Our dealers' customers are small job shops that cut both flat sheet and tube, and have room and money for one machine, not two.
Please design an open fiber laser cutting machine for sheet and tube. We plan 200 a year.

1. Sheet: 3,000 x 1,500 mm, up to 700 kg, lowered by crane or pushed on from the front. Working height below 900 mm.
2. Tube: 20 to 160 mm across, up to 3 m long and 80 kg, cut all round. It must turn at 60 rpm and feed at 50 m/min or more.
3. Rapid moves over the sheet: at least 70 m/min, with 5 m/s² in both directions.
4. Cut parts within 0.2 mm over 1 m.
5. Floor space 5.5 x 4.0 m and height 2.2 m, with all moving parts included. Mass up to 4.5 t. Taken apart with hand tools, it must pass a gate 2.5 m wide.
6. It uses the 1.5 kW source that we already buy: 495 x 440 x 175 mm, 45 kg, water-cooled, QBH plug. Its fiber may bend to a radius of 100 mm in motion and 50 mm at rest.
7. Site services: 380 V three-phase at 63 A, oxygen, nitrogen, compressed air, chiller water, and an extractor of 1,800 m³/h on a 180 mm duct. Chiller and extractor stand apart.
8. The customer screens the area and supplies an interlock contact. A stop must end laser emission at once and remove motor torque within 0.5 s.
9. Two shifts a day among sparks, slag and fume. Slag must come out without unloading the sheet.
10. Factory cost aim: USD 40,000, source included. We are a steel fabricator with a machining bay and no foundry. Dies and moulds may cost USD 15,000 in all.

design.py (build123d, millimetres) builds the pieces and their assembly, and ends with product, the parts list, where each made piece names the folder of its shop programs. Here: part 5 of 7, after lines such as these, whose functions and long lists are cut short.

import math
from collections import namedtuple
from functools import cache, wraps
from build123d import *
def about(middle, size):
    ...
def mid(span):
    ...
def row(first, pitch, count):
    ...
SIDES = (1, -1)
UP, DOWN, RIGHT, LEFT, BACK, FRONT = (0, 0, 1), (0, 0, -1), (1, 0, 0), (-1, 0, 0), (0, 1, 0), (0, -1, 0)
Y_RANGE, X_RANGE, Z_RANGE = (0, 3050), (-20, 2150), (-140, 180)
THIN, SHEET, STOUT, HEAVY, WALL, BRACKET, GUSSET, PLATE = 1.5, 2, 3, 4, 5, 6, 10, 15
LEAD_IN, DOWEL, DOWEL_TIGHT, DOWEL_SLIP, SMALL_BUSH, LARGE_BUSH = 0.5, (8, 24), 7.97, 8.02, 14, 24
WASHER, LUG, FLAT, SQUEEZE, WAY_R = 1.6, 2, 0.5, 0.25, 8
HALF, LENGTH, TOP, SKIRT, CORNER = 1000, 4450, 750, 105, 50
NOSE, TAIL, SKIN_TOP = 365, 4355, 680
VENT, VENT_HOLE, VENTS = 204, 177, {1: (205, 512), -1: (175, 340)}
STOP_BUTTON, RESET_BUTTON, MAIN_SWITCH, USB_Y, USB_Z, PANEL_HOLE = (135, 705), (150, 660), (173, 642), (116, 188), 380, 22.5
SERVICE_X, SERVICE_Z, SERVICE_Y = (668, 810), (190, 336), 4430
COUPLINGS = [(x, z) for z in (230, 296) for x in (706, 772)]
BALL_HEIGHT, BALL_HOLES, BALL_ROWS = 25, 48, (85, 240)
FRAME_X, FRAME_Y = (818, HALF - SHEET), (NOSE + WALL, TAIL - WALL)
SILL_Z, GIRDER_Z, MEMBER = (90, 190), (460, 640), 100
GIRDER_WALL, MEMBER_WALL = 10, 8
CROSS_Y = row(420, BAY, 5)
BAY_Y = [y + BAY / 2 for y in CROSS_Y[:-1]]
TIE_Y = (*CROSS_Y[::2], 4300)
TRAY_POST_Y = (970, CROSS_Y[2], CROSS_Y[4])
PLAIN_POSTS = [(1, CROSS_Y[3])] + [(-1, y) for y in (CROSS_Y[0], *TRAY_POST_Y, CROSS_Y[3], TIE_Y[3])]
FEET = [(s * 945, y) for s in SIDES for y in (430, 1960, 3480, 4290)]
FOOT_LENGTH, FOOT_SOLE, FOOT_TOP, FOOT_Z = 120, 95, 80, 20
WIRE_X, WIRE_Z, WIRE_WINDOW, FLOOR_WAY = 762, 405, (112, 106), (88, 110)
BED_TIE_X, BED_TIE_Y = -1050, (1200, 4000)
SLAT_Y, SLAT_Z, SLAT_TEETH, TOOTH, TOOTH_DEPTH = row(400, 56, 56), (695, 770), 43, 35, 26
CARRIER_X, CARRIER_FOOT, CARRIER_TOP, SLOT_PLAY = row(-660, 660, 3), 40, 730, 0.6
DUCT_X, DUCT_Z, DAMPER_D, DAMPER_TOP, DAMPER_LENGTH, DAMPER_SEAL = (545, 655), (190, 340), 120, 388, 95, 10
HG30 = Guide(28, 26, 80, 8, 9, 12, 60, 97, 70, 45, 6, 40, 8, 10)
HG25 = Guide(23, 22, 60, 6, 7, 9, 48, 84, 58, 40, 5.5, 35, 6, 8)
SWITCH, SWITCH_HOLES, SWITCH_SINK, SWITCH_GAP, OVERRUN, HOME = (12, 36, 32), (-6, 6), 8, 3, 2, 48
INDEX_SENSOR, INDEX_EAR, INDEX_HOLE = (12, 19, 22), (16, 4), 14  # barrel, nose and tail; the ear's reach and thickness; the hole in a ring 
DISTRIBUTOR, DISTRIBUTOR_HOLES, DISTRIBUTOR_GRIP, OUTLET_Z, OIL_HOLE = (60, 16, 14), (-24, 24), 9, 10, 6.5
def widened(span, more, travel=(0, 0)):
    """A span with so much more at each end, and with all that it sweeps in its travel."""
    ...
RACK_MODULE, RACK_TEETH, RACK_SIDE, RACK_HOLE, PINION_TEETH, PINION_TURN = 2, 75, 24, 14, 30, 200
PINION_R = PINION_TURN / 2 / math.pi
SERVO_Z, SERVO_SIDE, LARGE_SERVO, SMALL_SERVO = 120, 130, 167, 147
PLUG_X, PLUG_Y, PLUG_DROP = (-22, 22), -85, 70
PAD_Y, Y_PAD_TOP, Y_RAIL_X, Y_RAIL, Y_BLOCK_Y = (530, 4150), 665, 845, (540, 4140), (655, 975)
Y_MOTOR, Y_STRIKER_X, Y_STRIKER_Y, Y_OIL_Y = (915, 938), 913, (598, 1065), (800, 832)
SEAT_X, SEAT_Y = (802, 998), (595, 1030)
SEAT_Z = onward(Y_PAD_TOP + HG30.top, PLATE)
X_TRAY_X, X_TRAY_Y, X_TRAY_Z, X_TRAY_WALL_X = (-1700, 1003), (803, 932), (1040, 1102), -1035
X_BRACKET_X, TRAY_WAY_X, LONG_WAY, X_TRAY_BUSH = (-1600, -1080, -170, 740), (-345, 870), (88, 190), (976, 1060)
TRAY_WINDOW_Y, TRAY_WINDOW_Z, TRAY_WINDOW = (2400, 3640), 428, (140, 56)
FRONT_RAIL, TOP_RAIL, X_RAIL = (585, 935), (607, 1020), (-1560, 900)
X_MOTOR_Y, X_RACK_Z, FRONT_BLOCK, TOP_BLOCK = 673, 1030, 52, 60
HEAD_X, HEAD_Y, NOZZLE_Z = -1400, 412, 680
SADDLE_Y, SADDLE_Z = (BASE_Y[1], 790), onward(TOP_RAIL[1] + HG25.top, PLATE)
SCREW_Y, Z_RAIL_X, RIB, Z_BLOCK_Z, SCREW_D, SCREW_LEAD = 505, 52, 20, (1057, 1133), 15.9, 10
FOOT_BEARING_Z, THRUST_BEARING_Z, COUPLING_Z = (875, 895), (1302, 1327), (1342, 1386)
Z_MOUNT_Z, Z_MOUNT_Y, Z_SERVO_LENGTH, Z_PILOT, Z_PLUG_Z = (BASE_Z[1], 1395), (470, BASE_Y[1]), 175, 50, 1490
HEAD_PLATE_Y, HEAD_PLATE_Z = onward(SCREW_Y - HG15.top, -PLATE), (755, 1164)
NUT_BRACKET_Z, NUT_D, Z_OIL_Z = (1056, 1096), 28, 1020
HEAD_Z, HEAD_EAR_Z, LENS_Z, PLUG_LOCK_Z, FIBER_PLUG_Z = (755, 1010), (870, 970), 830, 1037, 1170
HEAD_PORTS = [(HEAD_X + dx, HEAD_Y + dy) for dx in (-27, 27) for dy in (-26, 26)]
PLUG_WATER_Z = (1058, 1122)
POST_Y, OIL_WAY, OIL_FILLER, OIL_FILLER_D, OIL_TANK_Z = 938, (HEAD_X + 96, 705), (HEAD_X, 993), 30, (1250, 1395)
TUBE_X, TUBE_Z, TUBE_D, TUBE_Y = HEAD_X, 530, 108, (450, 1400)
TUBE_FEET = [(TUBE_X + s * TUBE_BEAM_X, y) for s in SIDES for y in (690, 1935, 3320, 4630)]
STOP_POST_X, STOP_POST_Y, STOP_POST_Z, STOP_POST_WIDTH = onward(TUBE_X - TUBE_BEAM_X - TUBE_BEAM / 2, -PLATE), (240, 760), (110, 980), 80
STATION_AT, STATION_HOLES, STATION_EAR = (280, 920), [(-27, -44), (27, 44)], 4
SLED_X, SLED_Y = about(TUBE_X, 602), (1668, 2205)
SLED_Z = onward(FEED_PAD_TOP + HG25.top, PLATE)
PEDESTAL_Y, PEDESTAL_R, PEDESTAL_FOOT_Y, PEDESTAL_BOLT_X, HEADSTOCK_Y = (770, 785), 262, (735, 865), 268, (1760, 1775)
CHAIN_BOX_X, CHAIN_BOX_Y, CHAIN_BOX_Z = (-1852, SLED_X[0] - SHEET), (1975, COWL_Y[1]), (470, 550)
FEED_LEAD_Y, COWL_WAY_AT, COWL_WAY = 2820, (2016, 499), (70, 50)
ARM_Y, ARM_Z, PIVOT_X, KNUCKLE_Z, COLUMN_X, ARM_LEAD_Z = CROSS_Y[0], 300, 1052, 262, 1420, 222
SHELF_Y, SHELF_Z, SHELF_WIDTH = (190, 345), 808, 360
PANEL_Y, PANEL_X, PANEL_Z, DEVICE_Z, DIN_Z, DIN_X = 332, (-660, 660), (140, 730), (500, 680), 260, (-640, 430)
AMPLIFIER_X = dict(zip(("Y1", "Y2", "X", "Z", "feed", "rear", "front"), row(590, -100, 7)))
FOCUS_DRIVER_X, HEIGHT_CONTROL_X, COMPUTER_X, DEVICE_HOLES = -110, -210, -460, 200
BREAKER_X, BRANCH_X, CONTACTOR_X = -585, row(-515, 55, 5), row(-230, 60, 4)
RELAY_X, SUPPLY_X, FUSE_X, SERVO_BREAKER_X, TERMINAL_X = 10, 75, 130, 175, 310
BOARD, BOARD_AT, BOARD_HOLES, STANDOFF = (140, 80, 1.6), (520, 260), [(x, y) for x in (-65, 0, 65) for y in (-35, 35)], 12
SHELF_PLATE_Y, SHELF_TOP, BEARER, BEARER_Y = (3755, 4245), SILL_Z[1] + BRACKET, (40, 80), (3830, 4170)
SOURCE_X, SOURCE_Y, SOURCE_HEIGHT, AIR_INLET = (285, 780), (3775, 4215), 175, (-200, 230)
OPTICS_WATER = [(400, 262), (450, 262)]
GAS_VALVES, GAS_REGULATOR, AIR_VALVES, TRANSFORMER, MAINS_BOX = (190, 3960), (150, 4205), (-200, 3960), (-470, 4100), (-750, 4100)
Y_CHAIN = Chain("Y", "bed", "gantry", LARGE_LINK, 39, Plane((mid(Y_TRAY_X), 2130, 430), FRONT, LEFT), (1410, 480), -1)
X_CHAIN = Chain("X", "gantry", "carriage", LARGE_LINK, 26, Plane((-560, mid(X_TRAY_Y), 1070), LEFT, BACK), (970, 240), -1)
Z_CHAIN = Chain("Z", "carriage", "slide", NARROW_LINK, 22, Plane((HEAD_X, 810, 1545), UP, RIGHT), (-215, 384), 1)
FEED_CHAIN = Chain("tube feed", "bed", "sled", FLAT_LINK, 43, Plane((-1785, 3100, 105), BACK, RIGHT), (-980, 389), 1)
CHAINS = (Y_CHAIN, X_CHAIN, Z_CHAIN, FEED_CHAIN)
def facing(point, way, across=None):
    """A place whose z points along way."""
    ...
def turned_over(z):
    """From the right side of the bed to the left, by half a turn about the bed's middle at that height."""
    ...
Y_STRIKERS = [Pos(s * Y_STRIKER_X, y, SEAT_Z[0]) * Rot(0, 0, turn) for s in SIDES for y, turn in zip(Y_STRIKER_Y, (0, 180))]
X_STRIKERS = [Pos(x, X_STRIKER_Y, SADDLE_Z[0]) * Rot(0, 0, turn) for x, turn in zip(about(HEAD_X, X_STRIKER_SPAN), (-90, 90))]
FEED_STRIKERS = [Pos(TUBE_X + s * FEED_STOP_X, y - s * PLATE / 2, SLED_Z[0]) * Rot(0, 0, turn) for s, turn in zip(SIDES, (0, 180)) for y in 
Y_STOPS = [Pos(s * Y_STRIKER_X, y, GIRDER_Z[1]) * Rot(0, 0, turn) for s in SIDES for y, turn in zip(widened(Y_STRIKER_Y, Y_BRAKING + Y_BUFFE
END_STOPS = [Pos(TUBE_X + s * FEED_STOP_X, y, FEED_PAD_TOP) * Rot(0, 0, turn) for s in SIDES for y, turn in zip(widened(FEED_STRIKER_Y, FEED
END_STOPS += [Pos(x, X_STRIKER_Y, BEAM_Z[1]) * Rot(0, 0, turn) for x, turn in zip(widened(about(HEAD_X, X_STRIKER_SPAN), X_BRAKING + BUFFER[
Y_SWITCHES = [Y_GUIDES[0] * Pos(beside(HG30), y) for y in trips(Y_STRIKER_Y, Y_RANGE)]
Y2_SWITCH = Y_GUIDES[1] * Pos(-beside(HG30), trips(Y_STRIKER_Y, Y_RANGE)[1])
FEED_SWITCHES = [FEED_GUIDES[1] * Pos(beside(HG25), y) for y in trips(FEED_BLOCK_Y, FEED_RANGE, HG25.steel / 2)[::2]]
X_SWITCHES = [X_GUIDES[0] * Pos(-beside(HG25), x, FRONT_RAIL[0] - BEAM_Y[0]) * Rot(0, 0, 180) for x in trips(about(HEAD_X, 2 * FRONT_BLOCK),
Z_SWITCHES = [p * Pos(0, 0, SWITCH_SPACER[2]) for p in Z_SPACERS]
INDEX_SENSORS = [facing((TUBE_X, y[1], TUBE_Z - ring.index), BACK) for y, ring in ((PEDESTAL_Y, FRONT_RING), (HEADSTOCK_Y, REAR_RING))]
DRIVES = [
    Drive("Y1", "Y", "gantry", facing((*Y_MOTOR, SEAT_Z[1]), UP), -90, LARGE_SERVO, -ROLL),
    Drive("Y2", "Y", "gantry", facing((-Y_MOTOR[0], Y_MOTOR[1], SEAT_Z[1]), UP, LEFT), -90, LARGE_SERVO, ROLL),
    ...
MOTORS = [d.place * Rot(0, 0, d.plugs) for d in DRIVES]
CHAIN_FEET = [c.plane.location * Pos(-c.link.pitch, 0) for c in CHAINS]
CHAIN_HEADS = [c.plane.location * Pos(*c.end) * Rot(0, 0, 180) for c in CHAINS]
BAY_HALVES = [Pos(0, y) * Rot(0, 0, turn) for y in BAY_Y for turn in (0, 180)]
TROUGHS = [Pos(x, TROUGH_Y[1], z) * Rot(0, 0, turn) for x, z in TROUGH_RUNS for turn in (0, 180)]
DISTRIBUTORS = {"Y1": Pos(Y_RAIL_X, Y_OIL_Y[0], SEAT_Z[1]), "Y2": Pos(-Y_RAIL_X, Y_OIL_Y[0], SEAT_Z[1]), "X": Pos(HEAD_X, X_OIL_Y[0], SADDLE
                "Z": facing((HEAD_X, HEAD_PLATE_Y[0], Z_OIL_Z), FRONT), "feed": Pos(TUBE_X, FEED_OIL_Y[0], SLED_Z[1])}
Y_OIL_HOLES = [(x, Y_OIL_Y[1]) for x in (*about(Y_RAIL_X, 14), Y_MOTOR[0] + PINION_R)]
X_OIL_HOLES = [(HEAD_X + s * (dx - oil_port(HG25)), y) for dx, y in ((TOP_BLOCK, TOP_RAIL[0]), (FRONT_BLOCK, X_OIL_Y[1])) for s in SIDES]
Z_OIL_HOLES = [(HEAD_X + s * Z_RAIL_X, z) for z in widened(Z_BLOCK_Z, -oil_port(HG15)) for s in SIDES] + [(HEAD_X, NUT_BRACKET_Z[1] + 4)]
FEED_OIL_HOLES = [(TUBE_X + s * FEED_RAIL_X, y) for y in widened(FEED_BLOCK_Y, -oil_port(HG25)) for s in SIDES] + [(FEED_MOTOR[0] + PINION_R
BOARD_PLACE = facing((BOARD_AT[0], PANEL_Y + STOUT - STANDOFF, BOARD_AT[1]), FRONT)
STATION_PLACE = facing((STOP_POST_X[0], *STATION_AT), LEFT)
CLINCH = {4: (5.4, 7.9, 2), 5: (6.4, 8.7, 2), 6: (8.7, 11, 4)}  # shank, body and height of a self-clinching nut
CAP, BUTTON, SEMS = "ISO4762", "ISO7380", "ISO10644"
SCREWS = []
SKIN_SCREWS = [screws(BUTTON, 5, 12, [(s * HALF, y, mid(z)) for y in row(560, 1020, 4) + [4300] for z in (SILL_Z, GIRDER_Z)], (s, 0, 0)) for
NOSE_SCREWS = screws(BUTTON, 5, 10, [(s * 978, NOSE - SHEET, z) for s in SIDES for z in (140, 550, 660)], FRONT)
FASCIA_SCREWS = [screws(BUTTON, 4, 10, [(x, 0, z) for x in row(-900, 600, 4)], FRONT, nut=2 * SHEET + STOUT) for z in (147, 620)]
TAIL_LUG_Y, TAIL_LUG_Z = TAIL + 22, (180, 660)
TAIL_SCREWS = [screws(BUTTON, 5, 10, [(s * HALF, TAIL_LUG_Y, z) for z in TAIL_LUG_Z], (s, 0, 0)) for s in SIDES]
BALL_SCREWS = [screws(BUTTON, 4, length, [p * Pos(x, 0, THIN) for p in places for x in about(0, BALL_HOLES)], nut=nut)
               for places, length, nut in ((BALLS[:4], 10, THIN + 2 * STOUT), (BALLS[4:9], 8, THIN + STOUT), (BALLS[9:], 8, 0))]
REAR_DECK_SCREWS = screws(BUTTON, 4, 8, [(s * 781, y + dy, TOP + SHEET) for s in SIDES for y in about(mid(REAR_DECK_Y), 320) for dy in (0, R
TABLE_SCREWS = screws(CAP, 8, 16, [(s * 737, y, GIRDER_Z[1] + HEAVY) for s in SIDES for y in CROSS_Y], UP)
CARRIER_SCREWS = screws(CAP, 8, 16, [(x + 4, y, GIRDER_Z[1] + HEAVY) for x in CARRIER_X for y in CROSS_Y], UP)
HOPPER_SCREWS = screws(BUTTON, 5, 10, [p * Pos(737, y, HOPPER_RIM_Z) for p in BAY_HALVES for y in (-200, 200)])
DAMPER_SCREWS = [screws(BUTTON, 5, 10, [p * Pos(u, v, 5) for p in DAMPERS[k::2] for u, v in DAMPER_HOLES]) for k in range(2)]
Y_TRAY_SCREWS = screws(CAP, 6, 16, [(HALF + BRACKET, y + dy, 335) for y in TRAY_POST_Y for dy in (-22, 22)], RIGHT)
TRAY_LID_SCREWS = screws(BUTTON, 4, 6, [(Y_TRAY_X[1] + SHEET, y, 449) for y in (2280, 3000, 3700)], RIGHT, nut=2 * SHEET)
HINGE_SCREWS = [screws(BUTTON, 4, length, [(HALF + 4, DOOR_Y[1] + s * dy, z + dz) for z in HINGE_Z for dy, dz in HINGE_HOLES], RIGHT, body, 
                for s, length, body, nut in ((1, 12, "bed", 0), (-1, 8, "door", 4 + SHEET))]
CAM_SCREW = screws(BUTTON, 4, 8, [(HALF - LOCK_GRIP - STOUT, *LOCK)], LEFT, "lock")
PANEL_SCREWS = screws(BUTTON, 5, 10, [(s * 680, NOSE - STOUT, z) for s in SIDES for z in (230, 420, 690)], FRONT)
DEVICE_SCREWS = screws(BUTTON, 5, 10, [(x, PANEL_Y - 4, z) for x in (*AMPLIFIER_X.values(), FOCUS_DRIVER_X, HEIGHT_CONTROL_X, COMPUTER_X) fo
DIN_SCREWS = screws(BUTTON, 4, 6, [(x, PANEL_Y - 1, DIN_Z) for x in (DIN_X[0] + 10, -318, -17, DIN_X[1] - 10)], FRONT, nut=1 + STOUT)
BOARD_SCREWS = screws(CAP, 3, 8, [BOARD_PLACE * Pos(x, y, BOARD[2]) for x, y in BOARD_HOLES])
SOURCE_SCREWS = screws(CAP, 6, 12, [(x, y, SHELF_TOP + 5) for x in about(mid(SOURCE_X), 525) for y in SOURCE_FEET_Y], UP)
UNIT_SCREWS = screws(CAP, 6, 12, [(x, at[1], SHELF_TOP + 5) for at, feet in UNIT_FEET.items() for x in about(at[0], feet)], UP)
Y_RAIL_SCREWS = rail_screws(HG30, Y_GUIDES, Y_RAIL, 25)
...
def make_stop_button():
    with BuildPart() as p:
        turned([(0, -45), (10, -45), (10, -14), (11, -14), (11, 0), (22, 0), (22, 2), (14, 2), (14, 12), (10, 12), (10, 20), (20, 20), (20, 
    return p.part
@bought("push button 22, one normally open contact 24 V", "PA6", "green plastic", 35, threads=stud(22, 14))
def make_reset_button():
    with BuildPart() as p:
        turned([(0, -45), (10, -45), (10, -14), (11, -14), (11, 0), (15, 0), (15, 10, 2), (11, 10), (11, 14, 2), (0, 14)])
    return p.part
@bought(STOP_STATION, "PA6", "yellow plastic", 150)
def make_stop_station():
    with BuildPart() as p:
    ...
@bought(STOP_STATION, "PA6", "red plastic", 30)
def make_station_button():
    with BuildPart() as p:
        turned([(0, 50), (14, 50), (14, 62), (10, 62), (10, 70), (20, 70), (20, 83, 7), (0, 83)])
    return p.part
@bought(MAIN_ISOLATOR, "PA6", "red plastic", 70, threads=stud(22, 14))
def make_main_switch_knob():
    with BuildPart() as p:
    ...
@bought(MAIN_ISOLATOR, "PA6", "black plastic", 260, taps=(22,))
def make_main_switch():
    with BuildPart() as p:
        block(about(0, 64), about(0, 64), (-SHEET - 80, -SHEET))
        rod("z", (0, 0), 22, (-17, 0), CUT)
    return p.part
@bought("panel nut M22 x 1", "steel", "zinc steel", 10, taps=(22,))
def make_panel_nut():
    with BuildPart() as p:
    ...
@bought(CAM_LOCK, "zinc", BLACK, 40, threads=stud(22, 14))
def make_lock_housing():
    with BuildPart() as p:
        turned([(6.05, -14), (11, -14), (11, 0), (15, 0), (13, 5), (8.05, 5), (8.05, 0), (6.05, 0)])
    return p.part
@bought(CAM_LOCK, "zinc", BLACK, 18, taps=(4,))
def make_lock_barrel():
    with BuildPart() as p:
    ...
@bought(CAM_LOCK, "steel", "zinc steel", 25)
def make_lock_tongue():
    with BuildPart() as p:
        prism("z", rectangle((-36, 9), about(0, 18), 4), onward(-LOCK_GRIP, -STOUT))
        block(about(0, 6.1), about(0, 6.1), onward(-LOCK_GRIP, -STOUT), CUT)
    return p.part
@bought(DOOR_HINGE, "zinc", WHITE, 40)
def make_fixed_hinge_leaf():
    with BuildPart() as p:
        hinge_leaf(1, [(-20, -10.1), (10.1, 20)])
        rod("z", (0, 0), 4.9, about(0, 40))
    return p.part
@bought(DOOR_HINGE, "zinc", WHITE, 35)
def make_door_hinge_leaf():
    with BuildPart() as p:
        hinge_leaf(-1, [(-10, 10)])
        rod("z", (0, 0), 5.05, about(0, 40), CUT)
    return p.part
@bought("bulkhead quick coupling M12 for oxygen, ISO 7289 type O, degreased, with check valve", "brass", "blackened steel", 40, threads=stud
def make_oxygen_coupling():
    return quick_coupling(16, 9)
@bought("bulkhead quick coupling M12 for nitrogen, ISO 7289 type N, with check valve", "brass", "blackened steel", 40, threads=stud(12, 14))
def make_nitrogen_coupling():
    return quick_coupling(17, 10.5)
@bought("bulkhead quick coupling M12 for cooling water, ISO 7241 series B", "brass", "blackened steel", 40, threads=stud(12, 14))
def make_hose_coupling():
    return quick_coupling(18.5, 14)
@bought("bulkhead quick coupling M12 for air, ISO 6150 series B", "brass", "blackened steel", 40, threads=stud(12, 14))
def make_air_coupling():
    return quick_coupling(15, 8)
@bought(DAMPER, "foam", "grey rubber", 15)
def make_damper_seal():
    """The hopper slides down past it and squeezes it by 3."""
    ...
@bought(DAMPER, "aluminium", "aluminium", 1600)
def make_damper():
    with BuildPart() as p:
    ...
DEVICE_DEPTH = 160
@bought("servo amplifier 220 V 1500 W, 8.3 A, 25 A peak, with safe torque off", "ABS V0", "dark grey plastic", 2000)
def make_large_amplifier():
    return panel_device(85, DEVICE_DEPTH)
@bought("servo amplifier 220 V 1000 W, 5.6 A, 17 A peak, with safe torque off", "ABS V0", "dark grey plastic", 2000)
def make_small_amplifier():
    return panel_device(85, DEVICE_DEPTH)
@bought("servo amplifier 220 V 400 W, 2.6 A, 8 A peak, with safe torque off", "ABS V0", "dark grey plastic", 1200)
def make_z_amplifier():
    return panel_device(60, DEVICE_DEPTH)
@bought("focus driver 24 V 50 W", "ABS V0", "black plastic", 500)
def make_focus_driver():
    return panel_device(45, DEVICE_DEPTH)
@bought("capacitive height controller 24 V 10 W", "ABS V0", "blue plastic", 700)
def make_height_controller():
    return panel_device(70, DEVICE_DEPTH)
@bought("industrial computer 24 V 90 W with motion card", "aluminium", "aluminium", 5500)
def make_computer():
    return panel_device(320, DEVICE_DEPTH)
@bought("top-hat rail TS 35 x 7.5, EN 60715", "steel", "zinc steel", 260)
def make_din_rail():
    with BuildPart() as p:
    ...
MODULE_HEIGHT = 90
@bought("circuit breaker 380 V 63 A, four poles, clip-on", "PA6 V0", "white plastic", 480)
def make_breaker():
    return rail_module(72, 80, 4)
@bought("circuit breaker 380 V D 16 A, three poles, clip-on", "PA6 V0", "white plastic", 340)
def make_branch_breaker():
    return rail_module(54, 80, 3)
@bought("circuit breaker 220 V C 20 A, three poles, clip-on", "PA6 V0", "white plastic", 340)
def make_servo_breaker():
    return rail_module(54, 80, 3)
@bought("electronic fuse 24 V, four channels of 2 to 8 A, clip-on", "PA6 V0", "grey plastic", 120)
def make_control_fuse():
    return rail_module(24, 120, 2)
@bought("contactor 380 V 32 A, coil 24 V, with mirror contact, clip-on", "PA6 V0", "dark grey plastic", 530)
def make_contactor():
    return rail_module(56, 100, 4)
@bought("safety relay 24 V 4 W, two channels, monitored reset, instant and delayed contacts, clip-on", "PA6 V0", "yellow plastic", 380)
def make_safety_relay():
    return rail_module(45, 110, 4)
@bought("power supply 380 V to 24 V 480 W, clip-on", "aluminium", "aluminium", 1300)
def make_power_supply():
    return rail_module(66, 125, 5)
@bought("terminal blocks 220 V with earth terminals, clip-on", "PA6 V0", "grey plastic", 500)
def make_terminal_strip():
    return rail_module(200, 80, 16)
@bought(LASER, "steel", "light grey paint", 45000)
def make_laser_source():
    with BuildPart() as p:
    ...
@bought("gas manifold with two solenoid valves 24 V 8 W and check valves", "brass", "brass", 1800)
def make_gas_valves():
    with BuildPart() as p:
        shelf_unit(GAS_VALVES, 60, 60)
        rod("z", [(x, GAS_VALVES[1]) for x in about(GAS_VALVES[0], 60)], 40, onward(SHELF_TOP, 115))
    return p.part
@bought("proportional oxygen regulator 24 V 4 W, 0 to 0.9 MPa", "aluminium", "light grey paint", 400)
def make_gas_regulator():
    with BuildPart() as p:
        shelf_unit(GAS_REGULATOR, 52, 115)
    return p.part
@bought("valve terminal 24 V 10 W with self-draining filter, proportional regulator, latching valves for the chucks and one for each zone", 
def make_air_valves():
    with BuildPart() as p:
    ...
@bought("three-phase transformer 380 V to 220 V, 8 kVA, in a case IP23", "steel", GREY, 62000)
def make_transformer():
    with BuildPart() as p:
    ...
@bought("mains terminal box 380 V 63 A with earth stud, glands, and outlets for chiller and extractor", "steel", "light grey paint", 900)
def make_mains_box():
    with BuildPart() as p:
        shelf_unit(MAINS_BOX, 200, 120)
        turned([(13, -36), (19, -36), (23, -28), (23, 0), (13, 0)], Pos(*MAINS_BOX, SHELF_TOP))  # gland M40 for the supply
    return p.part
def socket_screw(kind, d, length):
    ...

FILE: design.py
def fitted(kind, d, length):
    """Every screw of one size, each in its place."""
    screw = socket_screw(kind, d, length)
    PIECES[screw.label] = {"bought": f"{kind} M{d}x{length}", "finish": "zinc steel" if kind == BUTTON else "blackened steel"}
    if kind == SEMS:
        PIECES[screw.label] |= {"bought": f"socket cap screw M{d} x {length} with captive washer, ISO 10644", "material": "steel", "grams": 16,
                                "threads": [stud(d, length)[0] | {"from": [0, 0, -WASHER]}]}
    return [place * screw for s in SCREWS if s[:3] == (kind, d, length) for place in s.places]


@standard("ISO4026 M5x10")
def make_set_screw():
    with BuildPart() as p:
        Cylinder(2.5, 10, align=BELOW)
        prism("z", hexagon(2.5), (-3, 0), CUT)
    return p.part


@standard("ISO2338 {}x{}".format(*DOWEL))
def make_dowel():
    with BuildPart() as p:
        Cylinder(DOWEL[0] / 2, DOWEL[1], align=ABOVE)
        chamfer(p.edges().filter_by(GeomType.CIRCLE), DOWEL[0] / 10)
    return p.part


def clinch_nut(d):
    with BuildPart() as p:
        shank, body, height = CLINCH[d]
        turned([(d / 2, -0.9), (shank / 2, -0.9), (shank / 2, 0), (body / 2, 0), (body / 2, height), (d / 2, height)])
    return p.part


def clinched(d):
    """The places of all clinch nuts of one size."""
    return [place * facing((0, 0, -s.nut), DOWN) for s in SCREWS if s.nut and s.d == d for place in s.places]


@standard("CLINCH M4")
def make_small_clinch_nut():
    return clinch_nut(4)


@standard("CLINCH M5")
def make_medium_clinch_nut():
    return clinch_nut(5)


@standard("CLINCH M6")
def make_large_clinch_nut():
    return clinch_nut(6)


LUG_END = (22, 0, 3.5)


@bought("crimped ring lug M6 with toothed washer", "copper", "zinc steel", 5)
def make_earth_lug():
    with BuildPart() as p:
        rod("z", (0, 0), 12, (0, LUG))
        block((0, 14), about(0, 6), (0, LUG))
        rod("x", LUG_END[1:], 6.8, (10, LUG_END[0]))
        rod("z", (0, 0), 6.4, (0, LUG), CUT)
    return p.part


def hex_nut(d, flats, height):
    with BuildPart() as p:
        prism("z", hexagon(flats), (0, height))
        Hole(d / 2)
    return p.part


@standard("ISO7040 M5")
def make_castor_nut():
    with BuildPart() as p:
        prism("z", hexagon(8), (0, 4.7))
        turned([(0, 4.7), (3.75, 4.7), (3.2, 6.2), (0, 6.2)])
        Hole(2.5)
    return p.part


@standard("ISO4035 M12")
def make_coupling_nut():
    return hex_nut(12, 18, 6)


@standard("ISO4035 M16")
def make_lock_nut():
    return hex_nut(16, 24, 8)


@standard("ISO4035 M12x1")
def make_bearing_nut():
    return hex_nut(12, 18, 6)


@standard(f"STANDOFF M3x{STANDOFF}")
def make_standoff():
    with BuildPart() as p:
        Cylinder(2.1, STANDOFF, align=ABOVE)
        Hole(1.5)
    return p.part


# ---------------------------------------------------------------- how the drag chains lie


@cache
def lay(joint, travel=0):
    """Each link's first pivot and heading in its chain's plane, with the joint at that travel."""
    chain = next(c for c in CHAINS if c.joint == joint)
    pitch, goal, height = chain.link.pitch, chain.end[0] + chain.sense * travel, chain.end[1]
    straight, turn = (chain.count + (goal - math.pi * height / 2) / pitch) / 2, math.degrees(2 * pitch / height)
    for _ in range(40):
        x, y, links = 0, 0, []
        for k in range(chain.count):
            heading = min(max((k - straight) * turn, 0), 180)
            links.append((x, y, heading))
            x, y = x + pitch * math.cos(math.radians(heading)), y + pitch * math.sin(math.radians(heading))
        straight, turn = straight + (goal - x) / pitch / 2, turn * y / height
    return links


def links(chain):
    return [chain.plane.location * Pos(x, y) * Rot(0, 0, heading) for x, y, heading in lay(chain.joint)]


def link_names(chain):
    return [f"{chain.joint} chain {k + 1}" for k in range(chain.count)]


def link_bends(chain, travel=0):
    headings = [0] + [link[2] for link in lay(chain.joint, travel)]
    return [b - a for a, b in zip(headings, headings[1:])]


# ---------------------------------------------------------------- ways of the cables and hoses

LANES, EARTH_LANE, LAYER, UNDER_TRAY = row(-42, 12, 8), 48.5, 12, X_TRAY_Z[0] - 8.5
FIBER_BEND = 65  # where it lies still; the chute leaves room for no more. In the chains it bends to 125 or wider
POWER, SIGNAL, MAINS, CONTROL, FIBER, GAS, WATER = "orange rubber", "green rubber", "black rubber", "grey rubber", "yellow rubber", "white rubber", "blue rubber"
EARTH = "#9acd32 plastic"


def run(body, radius, *corners):
    """Points and directions along straight runs with rounded corners."""
    points = [Vector(c) for c in corners]
    ways = [(b - a).normalized() for a, b in zip(points, points[1:])]
    marks = [(points[0], ways[0])]
    for p, before, after in zip(points[1:], ways, ways[1:]):
        reach = max(radius * math.tan(math.radians(before.get_angle(after)) / 2), 4)
        marks += [(p - before * reach, before), (p + after * reach, after)]
    return [[body, tuple(p), tuple(way)] for p, way in marks + [(points[-1], ways[-1])]]


def carried(chain, lane, layer):
    """A cable's mouth at a chain's fixed end, its points link by link, and its mouth at the moving end."""
    pitch, k = chain.link.pitch, CHAINS.index(chain)
    points = [[name, tuple((place * Pos(pitch / 2, layer, lane)).position), tuple(place.x_axis.direction)] for name, place in zip(link_names(chain), links(chain))]
    return (CHAIN_FEET[k] * Pos(0, layer, lane)).position, points, (CHAIN_HEADS[k] * Pos(pitch, layer, lane)).position


def cable(d, finish, through):
    return {"d": d, "finish": finish, "through": through}


def fixed(d, finish, *corners, body="bed"):
    return cable(d, finish, run(body, 3.2 * d, *corners))


def from_panel(x, side, lane, z, y_end):
    """Down from a device in the upper row, through a window of the bulkhead and back inside the frame."""
    y, along = 240 + lane, side * WIRE_X - lane
    return [(x, y, DEVICE_Z[0]), (x, y, z), (along, y, z), (along, y_end, z)]


def to_gantry(start, window, lane, layer):
    """From corners in the bed through a window of the skin and the Y chain; and the corners up the chute."""
    mouth, inside, out = carried(Y_CHAIN, lane, layer)
    y, z = mid(X_TRAY_Y) + 0.6 * lane + layer - 4, X_CHAIN.plane.origin.Z + layer
    return run("bed", 36, *start, (mouth.X, window + lane, mouth.Z), mouth) + inside, [out, (out.X, y, out.Z), (out.X, y, z)]


def panel_to_gantry(x, lane, layer):
    return to_gantry(from_panel(x + layer, 1, lane, Y_CHAIN.plane.origin.Z + layer, TRAY_WINDOW_Y[0] + lane), TRAY_WINDOW_Y[0], lane, layer)


def shelf_to_gantry(lane, layer, *corners):
    (x, along, _), y, z = corners[-1], TRAY_WINDOW_Y[1] + lane, Y_CHAIN.plane.origin.Z + layer
    return to_gantry([*corners, (x, along, z), (WIRE_X + lane, along, z), (WIRE_X + lane, y, z)], TRAY_WINDOW_Y[1], lane, layer)


def to_carriage(way, lane, layer, bend=42):
    mouth, inside, out = carried(X_CHAIN, lane, layer)
    return way[0] + run("gantry", bend, *way[1], mouth) + inside, out


def to_head(way, k, layer, port, bend=42):
    points, out = to_carriage(way, LANES[k], layer, bend)
    mouth, inside, end = carried(Z_CHAIN, (-24, 0, 24)[k], 0.75 * layer)
    rise = run("carriage", bend, out, (mouth.X, out.Y, out.Z), mouth - (0, 0, 45), mouth)
    return points + rise + inside + run("slide", FIBER_BEND, end, end - (0, 0, 35), (*port[:2], max(port[2] + 20, 1120)), port)


def fiber_to_gantry():
    """Out of the source's back, over its top, and aslant through the window."""
    mouth, inside, out = carried(Y_CHAIN, LANES[1], -LAYER)
    x, y, z, rise = SOURCE_X[0] - 100, 4060, mouth.Z, out.Y + FIBER_BEND + 3
    corners = [(SOURCE_X[0], y, 270), (x, y, 270), (x, y, z), (900, y, z), (900, 3780, z), (mouth.X, 3560, z), mouth]
    return run("bed", FIBER_BEND, *corners) + inside, [out, (out.X, rise, out.Z), (out.X, rise, X_CHAIN.plane.origin.Z - LAYER)]


def plug(name, layer):
    k = [d.name for d in DRIVES].index(name)
    return (MOTORS[k] * Pos(PLUG_X[layer > 0], PLUG_Y, SERVO_Z + DRIVES[k].length - PLUG_DROP)).position


def y_motor_lead(name, lane, layer):
    points, chute = panel_to_gantry(AMPLIFIER_X[name], lane, layer)
    end, high, low = plug(name, layer), chute[-1][2], UNDER_TRAY
    y = chute[-1][1] if name == "Y1" else 843 + 0.6 * layer
    across = [(end.X, y, high), (end.X, y, high - 66)] if name == "Y1" else [(TRAY_WAY_X[0] + 95, y, high), (TRAY_WAY_X[0] - 65, y, low), (end.X - 26, y, low)]
    return points + run("gantry", 36, *chute, *across, end + (0, 0, 30), end)


def carriage_lead(x, lane, layer, aside, height, *corners):
    points, out = to_carriage(panel_to_gantry(x, lane, layer), lane, layer)
    return points + run("carriage", 32, out, (HEAD_X + aside, out.Y, out.Z), (HEAD_X + aside, out.Y, height), *corners)


def x_motor_lead(layer):
    end = plug("X", layer)
    return carriage_lead(AMPLIFIER_X["X"], LANES[3], layer, 52 + layer / 2, 1410, (end.X, end.Y, 1410), end)


def z_motor_lead(layer):
    aside, x = 76 + layer / 2, HEAD_X + 0.75 * layer
    return carriage_lead(AMPLIFIER_X["Z"], LANES[4], layer, aside, Z_PLUG_Z, (HEAD_X + aside, 740, Z_PLUG_Z), (x, 620, Z_PLUG_Z), (x, SCREW_Y + 50, Z_PLUG_Z))


def to_sled(start, lane, layer, *corners):
    """From above the floor inside the frame, under both beds, through the feed chain and into the cowl."""
    mouth, inside, out = carried(FEED_CHAIN, lane, 0.75 * layer)
    x, y, z = *start[-1][:2], 28 + 0.75 * layer
    turn = CHAIN_BOX_Y[0] + 36 + lane / 2
    return run("bed", 34, *start, (x, y, z), (mouth.X, y, z), (mouth.X, y, mouth.Z), mouth) + inside + run("sled", 31, out, (out.X, turn, out.Z), (SLED_X[0] + 35, turn, out.Z), (SLED_X[0] + 35, turn, 640 + layer), *corners)


def panel_to_sled(name, lane, layer, *corners):
    return to_sled(from_panel(AMPLIFIER_X[name] + layer, -1, lane, 430 + layer, FEED_LEAD_Y + lane), lane, layer, *corners)


def feed_motor_lead(layer):
    end = plug("feed", layer)
    return panel_to_sled("feed", LANES[4], layer, (TUBE_X - 60, end.Y, 640 + layer), (end.X, end.Y, 590), end)


def rear_motor_lead(layer):
    end = plug("rear", layer)
    return panel_to_sled("rear", LANES[5], layer, (end.X - 75, 2130 + layer, 640 + layer), (end.X, 2130 + layer, end.Z), end)


def to_pedestal(start, end):
    x, y = start[-1][:2]
    return run("bed", 34, *start, (x, y, 35), (TUBE_X + 150, y, 35), (TUBE_X + 150, y - 40, 330), (TUBE_X + 200, y - 40, TUBE_Z), (end[0], y - 40, end[2]), end)


def front_motor_lead(layer):
    return to_pedestal(from_panel(AMPLIFIER_X["front"] + layer, -1, LANES[2], 430 + layer, 1070 + layer), tuple(plug("front", layer)))


def from_air_valves(k, y_end):
    x, y, z = AIR_VALVES[0] - 63 + 18 * k, 3830 - 10 * k, SHELF_TOP + 30
    return [(x, AIR_VALVES[1] - 45, z), (x, y, z), (10 * k - 796, y, z), (10 * k - 796, y_end, z)]


def damper_hose(k, side):
    x, y, z, along = AIR_VALVES[0] + 9 + 18 * k, AIR_VALVES[1] + 25 * side + 5 * k - 8, DAMPER_TOP - 10, side * (672 + 8 * k)
    return fixed(6, WATER, (x, y, SHELF_TOP + 95), (x, y, z), (along, y, z), (along, BAY_Y[k], z), (side * (DUCT_X[0] - 27), BAY_Y[k], z))


def loop(d, finish, a, b, z):
    """From one terminal up or down to a height, across, and on to another."""
    return fixed(d, finish, a, (*a[:2], z), (*b[:2], z), b)


def to_shelf(d, finish, start, lane, end, z=378):
    """From a terminal in the nose along the left of the frame to the top of a unit on the shelf."""
    x, over = lane - WIRE_X, max(end[2] + 60, z)
    climb = [(x, 3620, z), (x, 3880, over)] if over > z else []
    across = [(x, end[1], over)] if abs(x - end[0]) > 1 else []
    return fixed(d, finish, start, (*start[:2], z), (x, start[1], z), *climb, *across, (*end[:2], over), end)


def sensor_end(place, side):
    return (place * Pos(0, side * SWITCH[1] / 2, 9)).position


BOARD_TERMINALS = {"supply": (-45, -1), "stop": (-20, -1), "inputs": (25, -1), "brake": (-45, 1), "oxygen": (-15, 1), "nitrogen": (15, 1)}


def board_terminal(name):
    x, edge = BOARD_TERMINALS[name]
    return tuple((BOARD_PLACE * Pos(x, edge * (BOARD[1] / 2 - 3), BOARD[2] + 3)).position)


def earth_leads():
    """From the mains box to the frame, and from the earth terminals to every other link and casing that holds a live part."""
    def lug(name):
        return [tuple((EARTH_LUGS[name] * Pos(reach, 0) * Pos(LUG_END)).position) for reach in (30, 0)]

    def from_terminals(x, side, lane, y_end):
        _, _, *rest = from_panel(x, side, lane, Y_CHAIN.plane.origin.Z + LAYER, y_end)
        return [(x, PANEL_Y - 30, DIN_Z + MODULE_HEIGHT / 2), (x, PANEL_Y - 30, 330), (x, *rest[0][1:]), *rest]

    def from_above(name, z):
        return [(*lug(name)[0][:2], z), *lug(name)]

    under, near = DIN_Z - MODULE_HEIGHT / 2, PANEL_Y - 22
    gantry, carriage = (to_gantry(from_terminals(TERMINAL_X + 60 + 8 * s, 1, s * EARTH_LANE, TRAY_WINDOW_Y[0] + s * EARTH_LANE), TRAY_WINDOW_Y[0], s * EARTH_LANE, LAYER) for s in SIDES)
    x, foot, z = lug("gantry")[0][0], gantry[1][0], gantry[1][-1][2]
    points, out = to_carriage(carriage, -EARTH_LANE, LAYER)
    down = from_terminals(TERMINAL_X + 20, -1, LANES[1], lug("tube bed")[0][1])
    return [
        fixed(7, EARTH, (MAINS_BOX[0] + 8, MAINS_BOX[1] - 100, 260), *from_above("frame", 260)),
        fixed(6, EARTH, (TERMINAL_X + 80, near, under), (TERMINAL_X + 80, near, 148), *lug("panel")),
        fixed(4, EARTH, (TERMINAL_X + 65, near, under), (TERMINAL_X + 65, near, 120), *lug("nose")),
        *[fixed(4, EARTH, (TERMINAL_X + dx, near, under), (TERMINAL_X + dx, near, 135), (TERMINAL_X + dx, 60, 135), *lug(name)) for name, dx in (("fascia", 50), ("inset", 35))],
        cable(4, EARTH, run("door", 14, *lug("door")[::-1]) + run("bed", 14, (lug("post")[0][0], TIE_Y[-1] - 90, 250), *lug("post"))),
        fixed(4, EARTH, *down, (*down[-1][:2], 50), (*lug("tube bed")[0][:2], 50), lug("tube bed")[1]),
        cable(4, EARTH, gantry[0] + run("gantry", 28, foot, (foot.X, 840, foot.Z), (foot.X, 840, z), (x, 826, z), (x, 826, 900), *from_above("gantry", 810))),
        cable(4, EARTH, points + run("carriage", 14, out, (HEAD_X - 18, out.Y, out.Z), (HEAD_X - 18, 770, out.Z), *from_above("carriage", 1200))),
        cable(4, EARTH, to_sled(from_terminals(TERMINAL_X + 35, -1, LANES[3], FEED_LEAD_Y + LANES[3]), LANES[3], LAYER, (*lug("sled")[0][:2], 640 + LAYER), (*lug("sled")[0][:2], 400))
              + run("sled", 14, *from_above("sled", 380))),
    ]


def oil_lines():
    """The pump in the hood feeds a distributor on the carriage, the slide and each truck, and the sled's takes a grease gun. They serve every block and rack, and the ball nut."""
    def line(name, outlet, side, *corners):
        return fixed(4, GAS, (DISTRIBUTORS[name] * Pos(outlet, side * DISTRIBUTOR[1] / 2, OUTLET_Z)).position, *corners, body=DISTRIBUTOR_SCREWS[name].body)

    def inlet(name):
        return [(DISTRIBUTORS[name] * Pos(0, 0, DISTRIBUTOR[2] + lift)).position for lift in (0, 60)]

    def to_pump(k, y):
        x, along, z = HEAD_X - 30 + 20 * k, POST_Y + 20 + 8 * k, 1149 + 15 * k
        return [(OIL_WAY[0], y, z), (OIL_WAY[0], along, z), (x, along, z), (x, along, OIL_TANK_Z[0])]

    def from_truck(k, name, *corners):
        mouth, inside, out = carried(X_CHAIN, LANES[6 + k], LAYER)
        rise = run("gantry", 13, *inlet(name), *[(x, 826, z) for x, z in (*corners, (corners[-1][0], mouth.Z))], mouth + (50, 0, 0), mouth)
        return cable(4, GAS, rise + inside + run("carriage", 13, out, (OIL_WAY[0], out.Y, out.Z), *to_pump(2 + k, out.Y)))

    mouth, inside, out = carried(Z_CHAIN, 12, 0.75 * LAYER)
    pump, (truck, saddle, sled), face = to_pump(1, 780), (z[1] + OUTLET_Z for z in (SEAT_Z, SADDLE_Z, SLED_Z)), HEAD_PLATE_Y[0] - OUTLET_Z
    ends, drip = widened(Y_BLOCK_Y, -HG30.block_length / 2), Y_OIL_HOLES[2]
    return [
        from_truck(0, "Y1", (Y_RAIL_X, 900)),
        from_truck(1, "Y2", (-Y_RAIL_X, 900), (-Y_RAIL_X, UNDER_TRAY), (TRAY_WAY_X[0], UNDER_TRAY)),
        fixed(4, GAS, *inlet("X"), inlet("X")[1] + (60, 0, 0), inlet("X")[1] + (60, 140, 0), *to_pump(0, 760), body="carriage"),
        cable(4, GAS, run("carriage", 13, *pump[::-1], (mouth.X, *pump[0][1:]), (mouth.X, pump[0][1], 1400), mouth - (0, 0, 45), mouth) + inside
              + run("slide", 13, out, out - (0, 0, 35), (HEAD_X + 66, 430, 1180), (HEAD_X + 66, face, Z_OIL_Z), (HEAD_X + DISTRIBUTOR[0] / 2, face, Z_OIL_Z))),
        *[line(name, s * (x - Y_RAIL_X), 1, (s * x, y, truck), (s * x, y, SEAT_Z[0] - 10), (s * x, end, SEAT_Z[0] - 10)) for name, s in zip(("Y1", "Y2"), SIDES) for (x, y), end in zip(Y_OIL_HOLES, ends)],
        *[line(name, s * 17, 1, (s * (Y_RAIL_X + 17), drip[1], truck), (s * drip[0], drip[1], truck), (s * drip[0], drip[1], SEAT_Z[0])) for name, s in zip(("Y1", "Y2"), SIDES)],
        *[line("X", math.copysign(16.5, x - HEAD_X), side, (x, y, saddle), (x, y, z))
          for holes, side, z in ((X_OIL_HOLES[:2], 1, SADDLE_Z[0] - 1), (X_OIL_HOLES[2:], -1, FRONT_RAIL[1] + HG25.block_width / 2 - 1)) for x, y in holes],
        line("X", 0, 1, (HEAD_X, 602, saddle), (HEAD_X, 602, 1112), (HEAD_X + 68, 602, 1112), (HEAD_X + 68, OIL_WAY[1], 1112), (*OIL_WAY, 1112), (*OIL_WAY, SADDLE_Z[0])),
        *[line("Z", outlet, 1, (x, face, z), (x, y, z)) for (x, z), outlet, y in zip(Z_OIL_HOLES, (17, -17, 8, -8, 0), [HEAD_PLATE_Y[1] + 1] * 4 + [SCREW_Y - 20])],
        *[line("feed", outlet, -1, (TUBE_X + outlet, across, sled), (x, across, sled), (x, y, sled), (x, y, SLED_Z[0] - 1))
          for (x, y), outlet, across in zip(FEED_OIL_HOLES, (6, -6, 12, -12, 18), (1900, 1900, 1930, 1930, 1945))],
    ]

def wiring():
    over, under, (floor, roof) = *about(DIN_Z, MODULE_HEIGHT)[::-1], DEVICE_Z
    near, far, face = PANEL_Y - 22, PANEL_Y - 48, PANEL_Y - DEVICE_DEPTH
    pair = ((10, POWER, -LAYER), (7, SIGNAL, LAYER))
    source_top, inner = SHELF_TOP + SOURCE_HEIGHT, HALF - SHEET
    amplifiers = list(AMPLIFIER_X.values())
    couplings = [(x, SERVICE_Y - 14, z) for x, z in COUPLINGS]
    head_top, box_top = HEAD_Z[1] + 20, SHELF_TOP + 120

    motors = [cable(d, finish, way) for d, finish, layer in pair for way in (
        y_motor_lead("Y1", LANES[6], layer), y_motor_lead("Y2", LANES[7], layer), x_motor_lead(layer), z_motor_lead(layer), feed_motor_lead(layer), rear_motor_lead(layer), front_motor_lead(layer))]

    head = [
        cable(10, FIBER, to_head(fiber_to_gantry(), 1, -LAYER, (*BEAM_AXIS, FIBER_PLUG_Z), FIBER_BEND)),
        cable(10, GAS, to_head(shelf_to_gantry(LANES[2], -LAYER, (*GAS_VALVES, SHELF_TOP + 60)), 2, -LAYER, (*HEAD_PORTS[2], head_top))),
        # The chiller's second, warmer circuit cools the head and then the fiber's plug; 1.8 l/min lose 70 kPa in these hoses of bore 6
        *[cable(8, WATER, to_head(shelf_to_gantry(LANES[k], LAYER, (x, TAIL - 14, z), (x, 4330 - 35 * k, z)), k, LAYER, port))
          for k, (x, z), port in zip((1, 2), OPTICS_WATER, ((*HEAD_PORTS[1], head_top), (*HEAD_PORTS[3], PLUG_WATER_Z[1])))],
        fixed(8, WATER, (*HEAD_PORTS[3], head_top), (*HEAD_PORTS[3], PLUG_WATER_Z[0]), body="slide"),
        cable(8, CONTROL, to_head(panel_to_gantry(FOCUS_DRIVER_X, LANES[0], -LAYER), 0, -LAYER, (*HEAD_PORTS[0], head_top))),
        cable(6, MAINS, to_head(panel_to_gantry(HEIGHT_CONTROL_X, LANES[0], LAYER), 0, LAYER, AMPLIFIER_PORT)),
    ]

    x_end, z_end, feed_end, *y_ends = (sensor_end(place, -1) for place in (X_SWITCHES[0], Z_SWITCHES[0], FEED_SWITCHES[0], Y_SWITCHES[0], Y2_SWITCH))
    front_index, rear_index = ((place * Pos(0, 0, INDEX_SENSOR[2])).position for place in INDEX_SENSORS)
    points, chute = panel_to_gantry(COMPUTER_X + 130, LANES[5], -LAYER)
    y, (x, z), low = chute[-1][1], X_TRAY_BUSH, X_RACK_Z + 7
    sensors = [
        cable(5, CONTROL, points + run("gantry", 16, *chute[:-1], (*chute[-1][:2], z), (x, y, z), (x, 787, z), (x, 767, low), (x, x_end.Y, low), (x, x_end.Y, x_end.Z), x_end)),
        cable(5, CONTROL, carriage_lead(HEIGHT_CONTROL_X, LANES[5], LAYER, 93, 1430, (z_end.X, z_end.Y, 1430), z_end)),
        *[fixed(5, CONTROL, (COMPUTER_X + s * 130, 185, roof), (COMPUTER_X + s * 130, 185, 730), (end.X, 185, 730), (end.X, 320, end.Z), end) for s, end in zip(SIDES, y_ends)],
        fixed(5, CONTROL, *from_panel(COMPUTER_X + 90, -1, LANES[1], 418, 1105), (-WIRE_X - LANES[1], 1105, 35), (TUBE_X - 160, 1105, 35), (TUBE_X - 160, 1080, feed_end.Z), (feed_end.X, 1080, feed_end.Z), feed_end),
        fixed(5, CONTROL, *from_panel(COMPUTER_X + 70, -1, LANES[3], 418, 1095), (-WIRE_X - LANES[3], 1095, 35), (TUBE_X, 1095, 35), (TUBE_X, 950, front_index.Z), front_index),
        cable(5, CONTROL, to_sled(from_panel(COMPUTER_X + 110, -1, LANES[2], 442, FEED_LEAD_Y + LANES[2]), LANES[2], LAYER,
                                  (TUBE_X - 40, 1890, 640 + LAYER), (TUBE_X - 40, 1890, rear_index.Z), rear_index + (0, 35, 0), rear_index)),
        *[fixed(5, CONTROL, sensor_end(a, 1), sensor_end(b, -1), body=body)
          for places, body in ((Y_SWITCHES, "bed"), (FEED_SWITCHES, "bed"), (X_SWITCHES, "gantry"), (Z_SWITCHES, "carriage")) for a, b in zip(places, places[1:])],
    ]

    valve_z = SHELF_TOP + 34
    media = [
        *[cable(8, WATER, to_sled(from_air_valves(k, FEED_LEAD_Y + LANES[2 + k]), LANES[2 + k], -LAYER, (TUBE_X + dx, 2000, 640), (TUBE_X + dx, 1940, TUBE_Z), (TUBE_X + dx, UNION_Y, TUBE_Z)))
          for k, dx in enumerate((-15, 15))],
        *[fixed(8, WATER, *from_air_valves(k, y), (10 * k - 796, y, 35), (x, y, 35), (x, y, z), (x, PEDESTAL_Y[1] + 36, z)) for k, y, (x, z) in zip((2, 3), (1036, 1046), AIR_RING_PORTS)],
        fixed(10, WATER, (AIR_INLET[0], TAIL - 14, AIR_INLET[1]), (AIR_INLET[0], AIR_VALVES[1] + 45, AIR_INLET[1])),
        *[damper_hose(k, side) for k in range(4) for side in SIDES],
        fixed(10, GAS, couplings[0], (couplings[0][0], 4290, valve_z), (GAS_REGULATOR[0], 4290, valve_z), (GAS_REGULATOR[0], GAS_REGULATOR[1] + 26, valve_z)),
        fixed(10, GAS, (GAS_REGULATOR[0], GAS_REGULATOR[1] - 26, valve_z), (GAS_REGULATOR[0], GAS_VALVES[1] + 30, valve_z)),
        fixed(10, GAS, couplings[1], (couplings[1][0], 4270, valve_z), (GAS_VALVES[0] + 40, 4270, valve_z), (GAS_VALVES[0] + 40, GAS_VALVES[1] + 30, valve_z)),
        *[fixed(12, WATER, c, (c[0], SOURCE_Y[1], c[2])) for c in couplings[2:]],
        *oil_lines(),
    ]

    switch_x, (switch_y, switch_z) = 80 - inner, MAIN_SWITCH
    mains = [
        to_shelf(16, MAINS, (switch_x - 20, switch_y, switch_z - 32), -26, (-WIRE_X - 26, MAINS_BOX[1], box_top), 382),
        fixed(16, MAINS, (switch_x, switch_y, switch_z), (-700, switch_y, switch_z), (-700, 130, 450), (BREAKER_X, far, 385), (BREAKER_X, far, over)),
        *[loop(6, MAINS, (a + 6, y, under), (b - 6, y, under), under - 25) for a, b in zip([BREAKER_X, *BRANCH_X], BRANCH_X) for y in row(near, -13, 3)],
        *[loop(10, MAINS, (a, y, over), (b, y, over), over + 42) for a, b, y in zip(BRANCH_X, CONTACTOR_X, row(far - 8, 11, 4))],
        loop(10, MAINS, (BRANCH_X[4], near + 12, over), (SUPPLY_X, near + 12, over), over + 42),
        *[to_shelf(12, MAINS, (x, PANEL_Y - 68, over), lane, (lane - WIRE_X, MAINS_BOX[1] - 60, box_top)) for x, lane in zip(CONTACTOR_X, (8, -8))],
        fixed(12, MAINS, (CONTACTOR_X[2], far - 26, over), (CONTACTOR_X[2], far - 26, 362), (WIRE_X - 30, far - 26, 362), (WIRE_X - 30, 3600, 362), (WIRE_X - 30, 3700, 330), (WIRE_X - 30, SOURCE_Y[0], 330)),
        to_shelf(12, MAINS, (CONTACTOR_X[3], far - 14, over), 8, (TRANSFORMER[0] - 60, TRANSFORMER[1] + 15, SHELF_TOP + 320), 363),
        to_shelf(14, MAINS, (TERMINAL_X - 70, far + 15, over), -42, (TRANSFORMER[0] + 60, TRANSFORMER[1] - 15, SHELF_TOP + 320), 364),
        loop(10, MAINS, (TERMINAL_X - 55, near, under), (SERVO_BREAKER_X, near, under), under - 40),
        fixed(10, MAINS, (SERVO_BREAKER_X, near, over), (SERVO_BREAKER_X, near, 420), (amplifiers[-1] + 50, near, 440), (amplifiers[-1] + 50, near, 722), (amplifiers[-1] + 10, 245, 722), (amplifiers[-1] + 10, 245, roof)),
        *[loop(10, MAINS, (a - 12, 215, roof), (b + 12, 215, roof), 718) for a, b in zip(amplifiers, amplifiers[1:])],
        to_shelf(7, EARTH, (TERMINAL_X, near, over), -42, (MAINS_BOX[0], MAINS_BOX[1] + 70, box_top), 378),
        *earth_leads(),
    ]

    control = [
        fixed(6, CONTROL, (HALF - 45, *STOP_BUTTON), (880, *STOP_BUTTON), (880, STOP_BUTTON[0], 345), (RELAY_X, STOP_BUTTON[0], 345), (RELAY_X, 250, 345), (RELAY_X, 250, over)),
        fixed(6, CONTROL, (RELAY_X - 12, 240 + LANES[6], over), *from_panel(RELAY_X - 12, -1, LANES[6], 418, 1118)[1:], (-WIRE_X - LANES[6], 1118, 35), (STOP_POST_X[0] - 25, 1118, 35),
              (STOP_POST_X[0] - 25, 1118, 130), (STOP_POST_X[0] - 25, STATION_AT[0], 130), (STATION_PLACE * Pos(0, 48, 25)).position),
        fixed(5, CONTROL, (HALF - 45, *RESET_BUTTON), (895, *RESET_BUTTON), (895, RESET_BUTTON[0], 335), (RELAY_X + 12, RESET_BUTTON[0], 335), (RELAY_X + 12, 250, 335), (RELAY_X + 12, 250, over)),
        loop(5, CONTROL, (RELAY_X - 12, 250, over), (amplifiers[-1] - 25, far, floor), 465),
        *[loop(5, CONTROL, (a - 25, far, floor), (b + 25, far, floor), floor - 28) for a, b in zip(amplifiers, amplifiers[1:])],
        fixed(5, CONTROL, (RELAY_X + 12, 268, over), *from_panel(RELAY_X + 12, 1, 28, 398, 3920)[1:], (WIRE_X - 28, 3920, source_top)),
        to_shelf(5, CONTROL, (RELAY_X, far, over), 8, (MAINS_BOX[0] + 36, MAINS_BOX[1] - 80, box_top), 390),
        loop(6, CONTROL, (SUPPLY_X + 15, near, under), (FUSE_X, near, under), under - 25),
        loop(5, CONTROL, (FUSE_X, 250, under), (RELAY_X, 250, under), under - 25),
        loop(6, CONTROL, (FUSE_X, far, under), board_terminal("supply"), under - 30),
        loop(6, CONTROL, (RELAY_X, far - 14, under), board_terminal("stop"), under - 42),
        fixed(6, CONTROL, (COMPUTER_X + 50, 182, floor), (COMPUTER_X + 50, 182, 160), (*board_terminal("inputs")[:2], 160), board_terminal("inputs")),
        loop(5, CONTROL, board_terminal("brake"), (AMPLIFIER_X["Z"], near, floor), 470),
        *[loop(5, CONTROL, (RELAY_X - 12, y, under), (x + 14, y, under), under - 32) for x, y in zip(CONTACTOR_X[2:], (far, near))],
        *[fixed(5, CONTROL, (COMPUTER_X + 100 + 12 * k, 182, floor), (COMPUTER_X + 100 + 12 * k, 182, 170), (x - 12, 262, 170), (x - 12, 262, under)) for k, x in enumerate(CONTACTOR_X)],
        cable(4, CONTROL, carriage_lead(COMPUTER_X + 150, EARTH_LANE, -LAYER, 96, 1450, (OIL_WAY[0], POST_Y + 45, 1450), (HEAD_X + 28, POST_Y + 45, 1450), (HEAD_X + 28, POST_Y + 45, OIL_TANK_Z[1]))),
        to_shelf(5, CONTROL, board_terminal("oxygen"), 36, (GAS_VALVES[0] - 30, GAS_VALVES[1] - 8, SHELF_TOP + 115), 392),
        to_shelf(5, CONTROL, board_terminal("nitrogen"), 28, (GAS_VALVES[0] + 30, GAS_VALVES[1] + 12, SHELF_TOP + 115), 392),
        to_shelf(6, CONTROL, (COMPUTER_X - 40, 200, floor), 44, (AIR_VALVES[0] - 63, AIR_VALVES[1] - 25, SHELF_TOP + 95), 392),
        to_shelf(5, CONTROL, (COMPUTER_X - 60, 210, floor), 20, (*GAS_REGULATOR, SHELF_TOP + 115), 392),
        fixed(7, CONTROL, *from_panel(COMPUTER_X, 1, 20, 398, 3940), (WIRE_X - 20, 3940, source_top)),
        fixed(6, CONTROL, (FUSE_X, near, over), (FUSE_X, near, 400), (FOCUS_DRIVER_X - 45, near, 400), (FOCUS_DRIVER_X - 45, near, 712), (FOCUS_DRIVER_X, near, 712), (FOCUS_DRIVER_X, near, roof)),
        *[loop(6, CONTROL, (a - 8, far, roof), (b + 8, far, roof), 712) for a, b in ((FOCUS_DRIVER_X, HEIGHT_CONTROL_X), (HEIGHT_CONTROL_X, COMPUTER_X + 100))],
        *[fixed(6, SIGNAL, (a - 8, face, 620), (a - 8, face - 28, 620), (b + 8, face - 28, 620), (b + 8, face, 620))
          for a, b in zip([*amplifiers, FOCUS_DRIVER_X, HEIGHT_CONTROL_X], [*amplifiers[1:], FOCUS_DRIVER_X, HEIGHT_CONTROL_X, COMPUTER_X + 120])],
        *[fixed(4, CONTROL, (FUSE_X + 6 * s, 238, under), (FUSE_X + 6 * s, 238, 130), (s * 905, y, 130), (s * 905, y, z), (s * (HALF - 55), y, z)) for s, (y, z) in VENTS.items()],
        *[fixed(4, MAINS, (COMPUTER_X + 20 + 12 * k, 180, floor), (COMPUTER_X + 20 + 12 * k, 180, USB_Z), (860, y, USB_Z), (HALF - 25, y, USB_Z)) for k, y in enumerate(USB_Y)],
    ]

    socket = SCREEN_SOCKET.position
    monitor = cable(6, MAINS, run("bed", 20, *from_panel(COMPUTER_X - 20, 1, -10, 368, ARM_Y), (WIRE_X + 10, ARM_Y, ARM_LEAD_Z), (PIVOT_X, ARM_Y, ARM_LEAD_Z), (PIVOT_X, ARM_Y, KNUCKLE_Z - 14))
                    + run("arm", 20, (PIVOT_X, ARM_Y, KNUCKLE_Z + 12), (PIVOT_X, ARM_Y, ARM_Z), (COLUMN_X, ARM_Y, ARM_Z), (COLUMN_X, ARM_Y, 500))
                    + run("screen", 20, (COLUMN_X, ARM_Y, SHELF_Z), (COLUMN_X, ARM_Y, socket.Z - 15), socket))
    return motors + head + sensors + media + mains + control + [monitor]


# ---------------------------------------------------------------- the show


def moves():
    at = dict.fromkeys(("Y", "X", "Z", "focus", "tube feed", "front chuck", "rear chuck"), 0)
    on_tube, on_sheet, frames = TUBE_Z + TUBE_D / 2 + 1 - NOZZLE_Z, TOP + BALL_HEIGHT + 4 - NOZZLE_Z, []

    def go(count, goal):
        start = dict(at)
        for k in range(1, count + 1):
            share = (1 - math.cos(math.pi * k / count)) / 2
            at.update(goal(2 * math.pi * share) if callable(goal) else {joint: start[joint] + (value - start[joint]) * share for joint, value in goal.items()})
            rolled = {name: now - drawn for c in CHAINS for name, now, drawn in zip(link_names(c), link_bends(c, at[c.joint]), link_bends(c))}
            frames.append({"move": {joint: round(value, 4) for joint, value in (at | rolled).items()}, "seconds": 1 / 12, "steady": True})

    go(6, {"Z": on_tube, "focus": -6, "tube feed": -200})
    go(15, lambda a: {"front chuck": math.degrees(a), "rear chuck": math.degrees(a), "tube feed": 40 * math.cos(a) - 240})
    go(10, {"Z": Z_RANGE[1], "focus": 6, "tube feed": 0})
    go(18, {"X": 1250, "Y": 700})
    go(4, {"Z": on_sheet})
    go(18, lambda a: {"X": 1450 - 200 * math.cos(a), "Y": 700 + 200 * math.sin(a)})
    go(4, {"Z": Z_RANGE[1], "focus": 0})
    go(18, {"X": 0, "Y": 0})
    go(7, {"Z": 0})
    return frames


# ---------------------------------------------------------------- assembly

if __name__ == "__main__":
    def shifted(places, way=BACK):
        """Shifts from the first of some places along one axis to each of them."""
        return [Pos(Vector(way) * (v - places[0])) for v in places]

    def on_panel(x, z=mid(DEVICE_Z)):
        return facing((x, PANEL_Y, z), FRONT)

    HERE, ACROSS_SEAT = Location(), Pos(SEAT_X[0] - SEAT_X[1] - SHEET, 0)
    ALL_FEET = FEET + TUBE_FEET
    SET_SCREWS = [d.place * facing((KEY_TOP + 10, 0, SET_SCREW_Z), RIGHT) for d in DRIVES]
    SET_SCREWS += [facing((HEAD_X, SCREW_Y - r + FLAT - 10, z), FRONT) for r, z in zip((5, 7), about(mid(COUPLING_Z), 28))]
    SET_SCREWS += [facing((HEAD_X, HEAD_Y - 19.99, PLUG_LOCK_Z), FRONT)]

    assembly = Compound(children=[
        *[p * make_girder() for p in (HERE, turned_over(mid(GIRDER_Z)))],  # Girder
        *[p * make_sill() for p in (HERE, turned_over(mid(SILL_Z)))],  # Sill
        *[Pos((s - 1) * mid(FRAME_X), y) * make_post() for s, y in PLAIN_POSTS],  # Post
        *[p * make_tray_post() for p in shifted(TRAY_POST_Y)],  # Tray post
        make_corner_post(),  # Corner post-1
        make_hinge_post(),  # Hinge post-1
        *[p * make_cross_member() for p in shifted([CROSS_Y[1], *CROSS_Y])[1:]],  # Cross member
        *[Pos(0, y, mid(SILL_Z)) * make_cross_tie() for y in TIE_Y],  # Cross tie
        *[Pos(0, y, SILL_Z[1]) * make_shelf_bearer() for y in BEARER_Y],  # Shelf bearer
        make_front_bulkhead(),  # Front bulkhead-1
        make_deck_ledge(),  # Deck ledge-1
        *[p * make_cable_trough() for p in TROUGHS],  # Cable trough
        *[p * make_sill_lug() for p in shifted(BED_TIE_Y)],  # Sill lug
        make_rear_bulkhead(),  # Rear bulkhead-1
        *[a * b * make_tail_lug() for a in shifted(about(0, WALL - 2 * FRAME_X[1]), RIGHT) for b in shifted(TAIL_LUG_Z, UP)],  # Tail lug
        make_coupling_plate(),  # Coupling plate-1
        *[Pos(x, y) * make_bed_foot() for x, y in FEET],  # Bed foot
        *[Pos(x, y) * make_low_foot() for x, y in TUBE_FEET],  # Low foot
        *[Pos(x, y, FOOT_Z + MEMBER_WALL) * make_foot_boss() for x, y in ALL_FEET],  # Foot boss
        make_right_rail_pad(),  # Right rail pad-1
        make_left_rail_pad(),  # Left rail pad-1
        *[Pos(x, 0) * make_rack_pad() for x in (0, -2 * (Y_MOTOR[0] + PINION_R + RACK_HOLE))],  # Rack pad
        *[p * make_end_stop() for p in END_STOPS],  # End stop
        *[p * make_y_stop() for p in Y_STOPS],  # Y stop
        *[p * Y_STRIKERS[0].inverse() * make_y_striker() for p in Y_STRIKERS],  # Y striker
        *[p * X_STRIKERS[0].inverse() * make_x_striker() for p in X_STRIKERS],  # X striker
        *[p * FEED_STRIKERS[0].inverse() * make_feed_striker() for p in FEED_STRIKERS],  # Feed striker
        make_right_table_side(),  # Right table side-1
        make_left_table_side(),  # Left table side-1
        *[p * make_slat_carrier() for p in shifted(CARRIER_X, RIGHT)],  # Slat carrier
        *[Pos(0, y, SLAT_Z[0]) * make_slat() for y in SLAT_Y],  # Slat
        *[p * make_hopper_side() for p in BAY_HALVES],  # Hopper side
        *[p * make_hopper_end() for p in BAY_HALVES],  # Hopper end
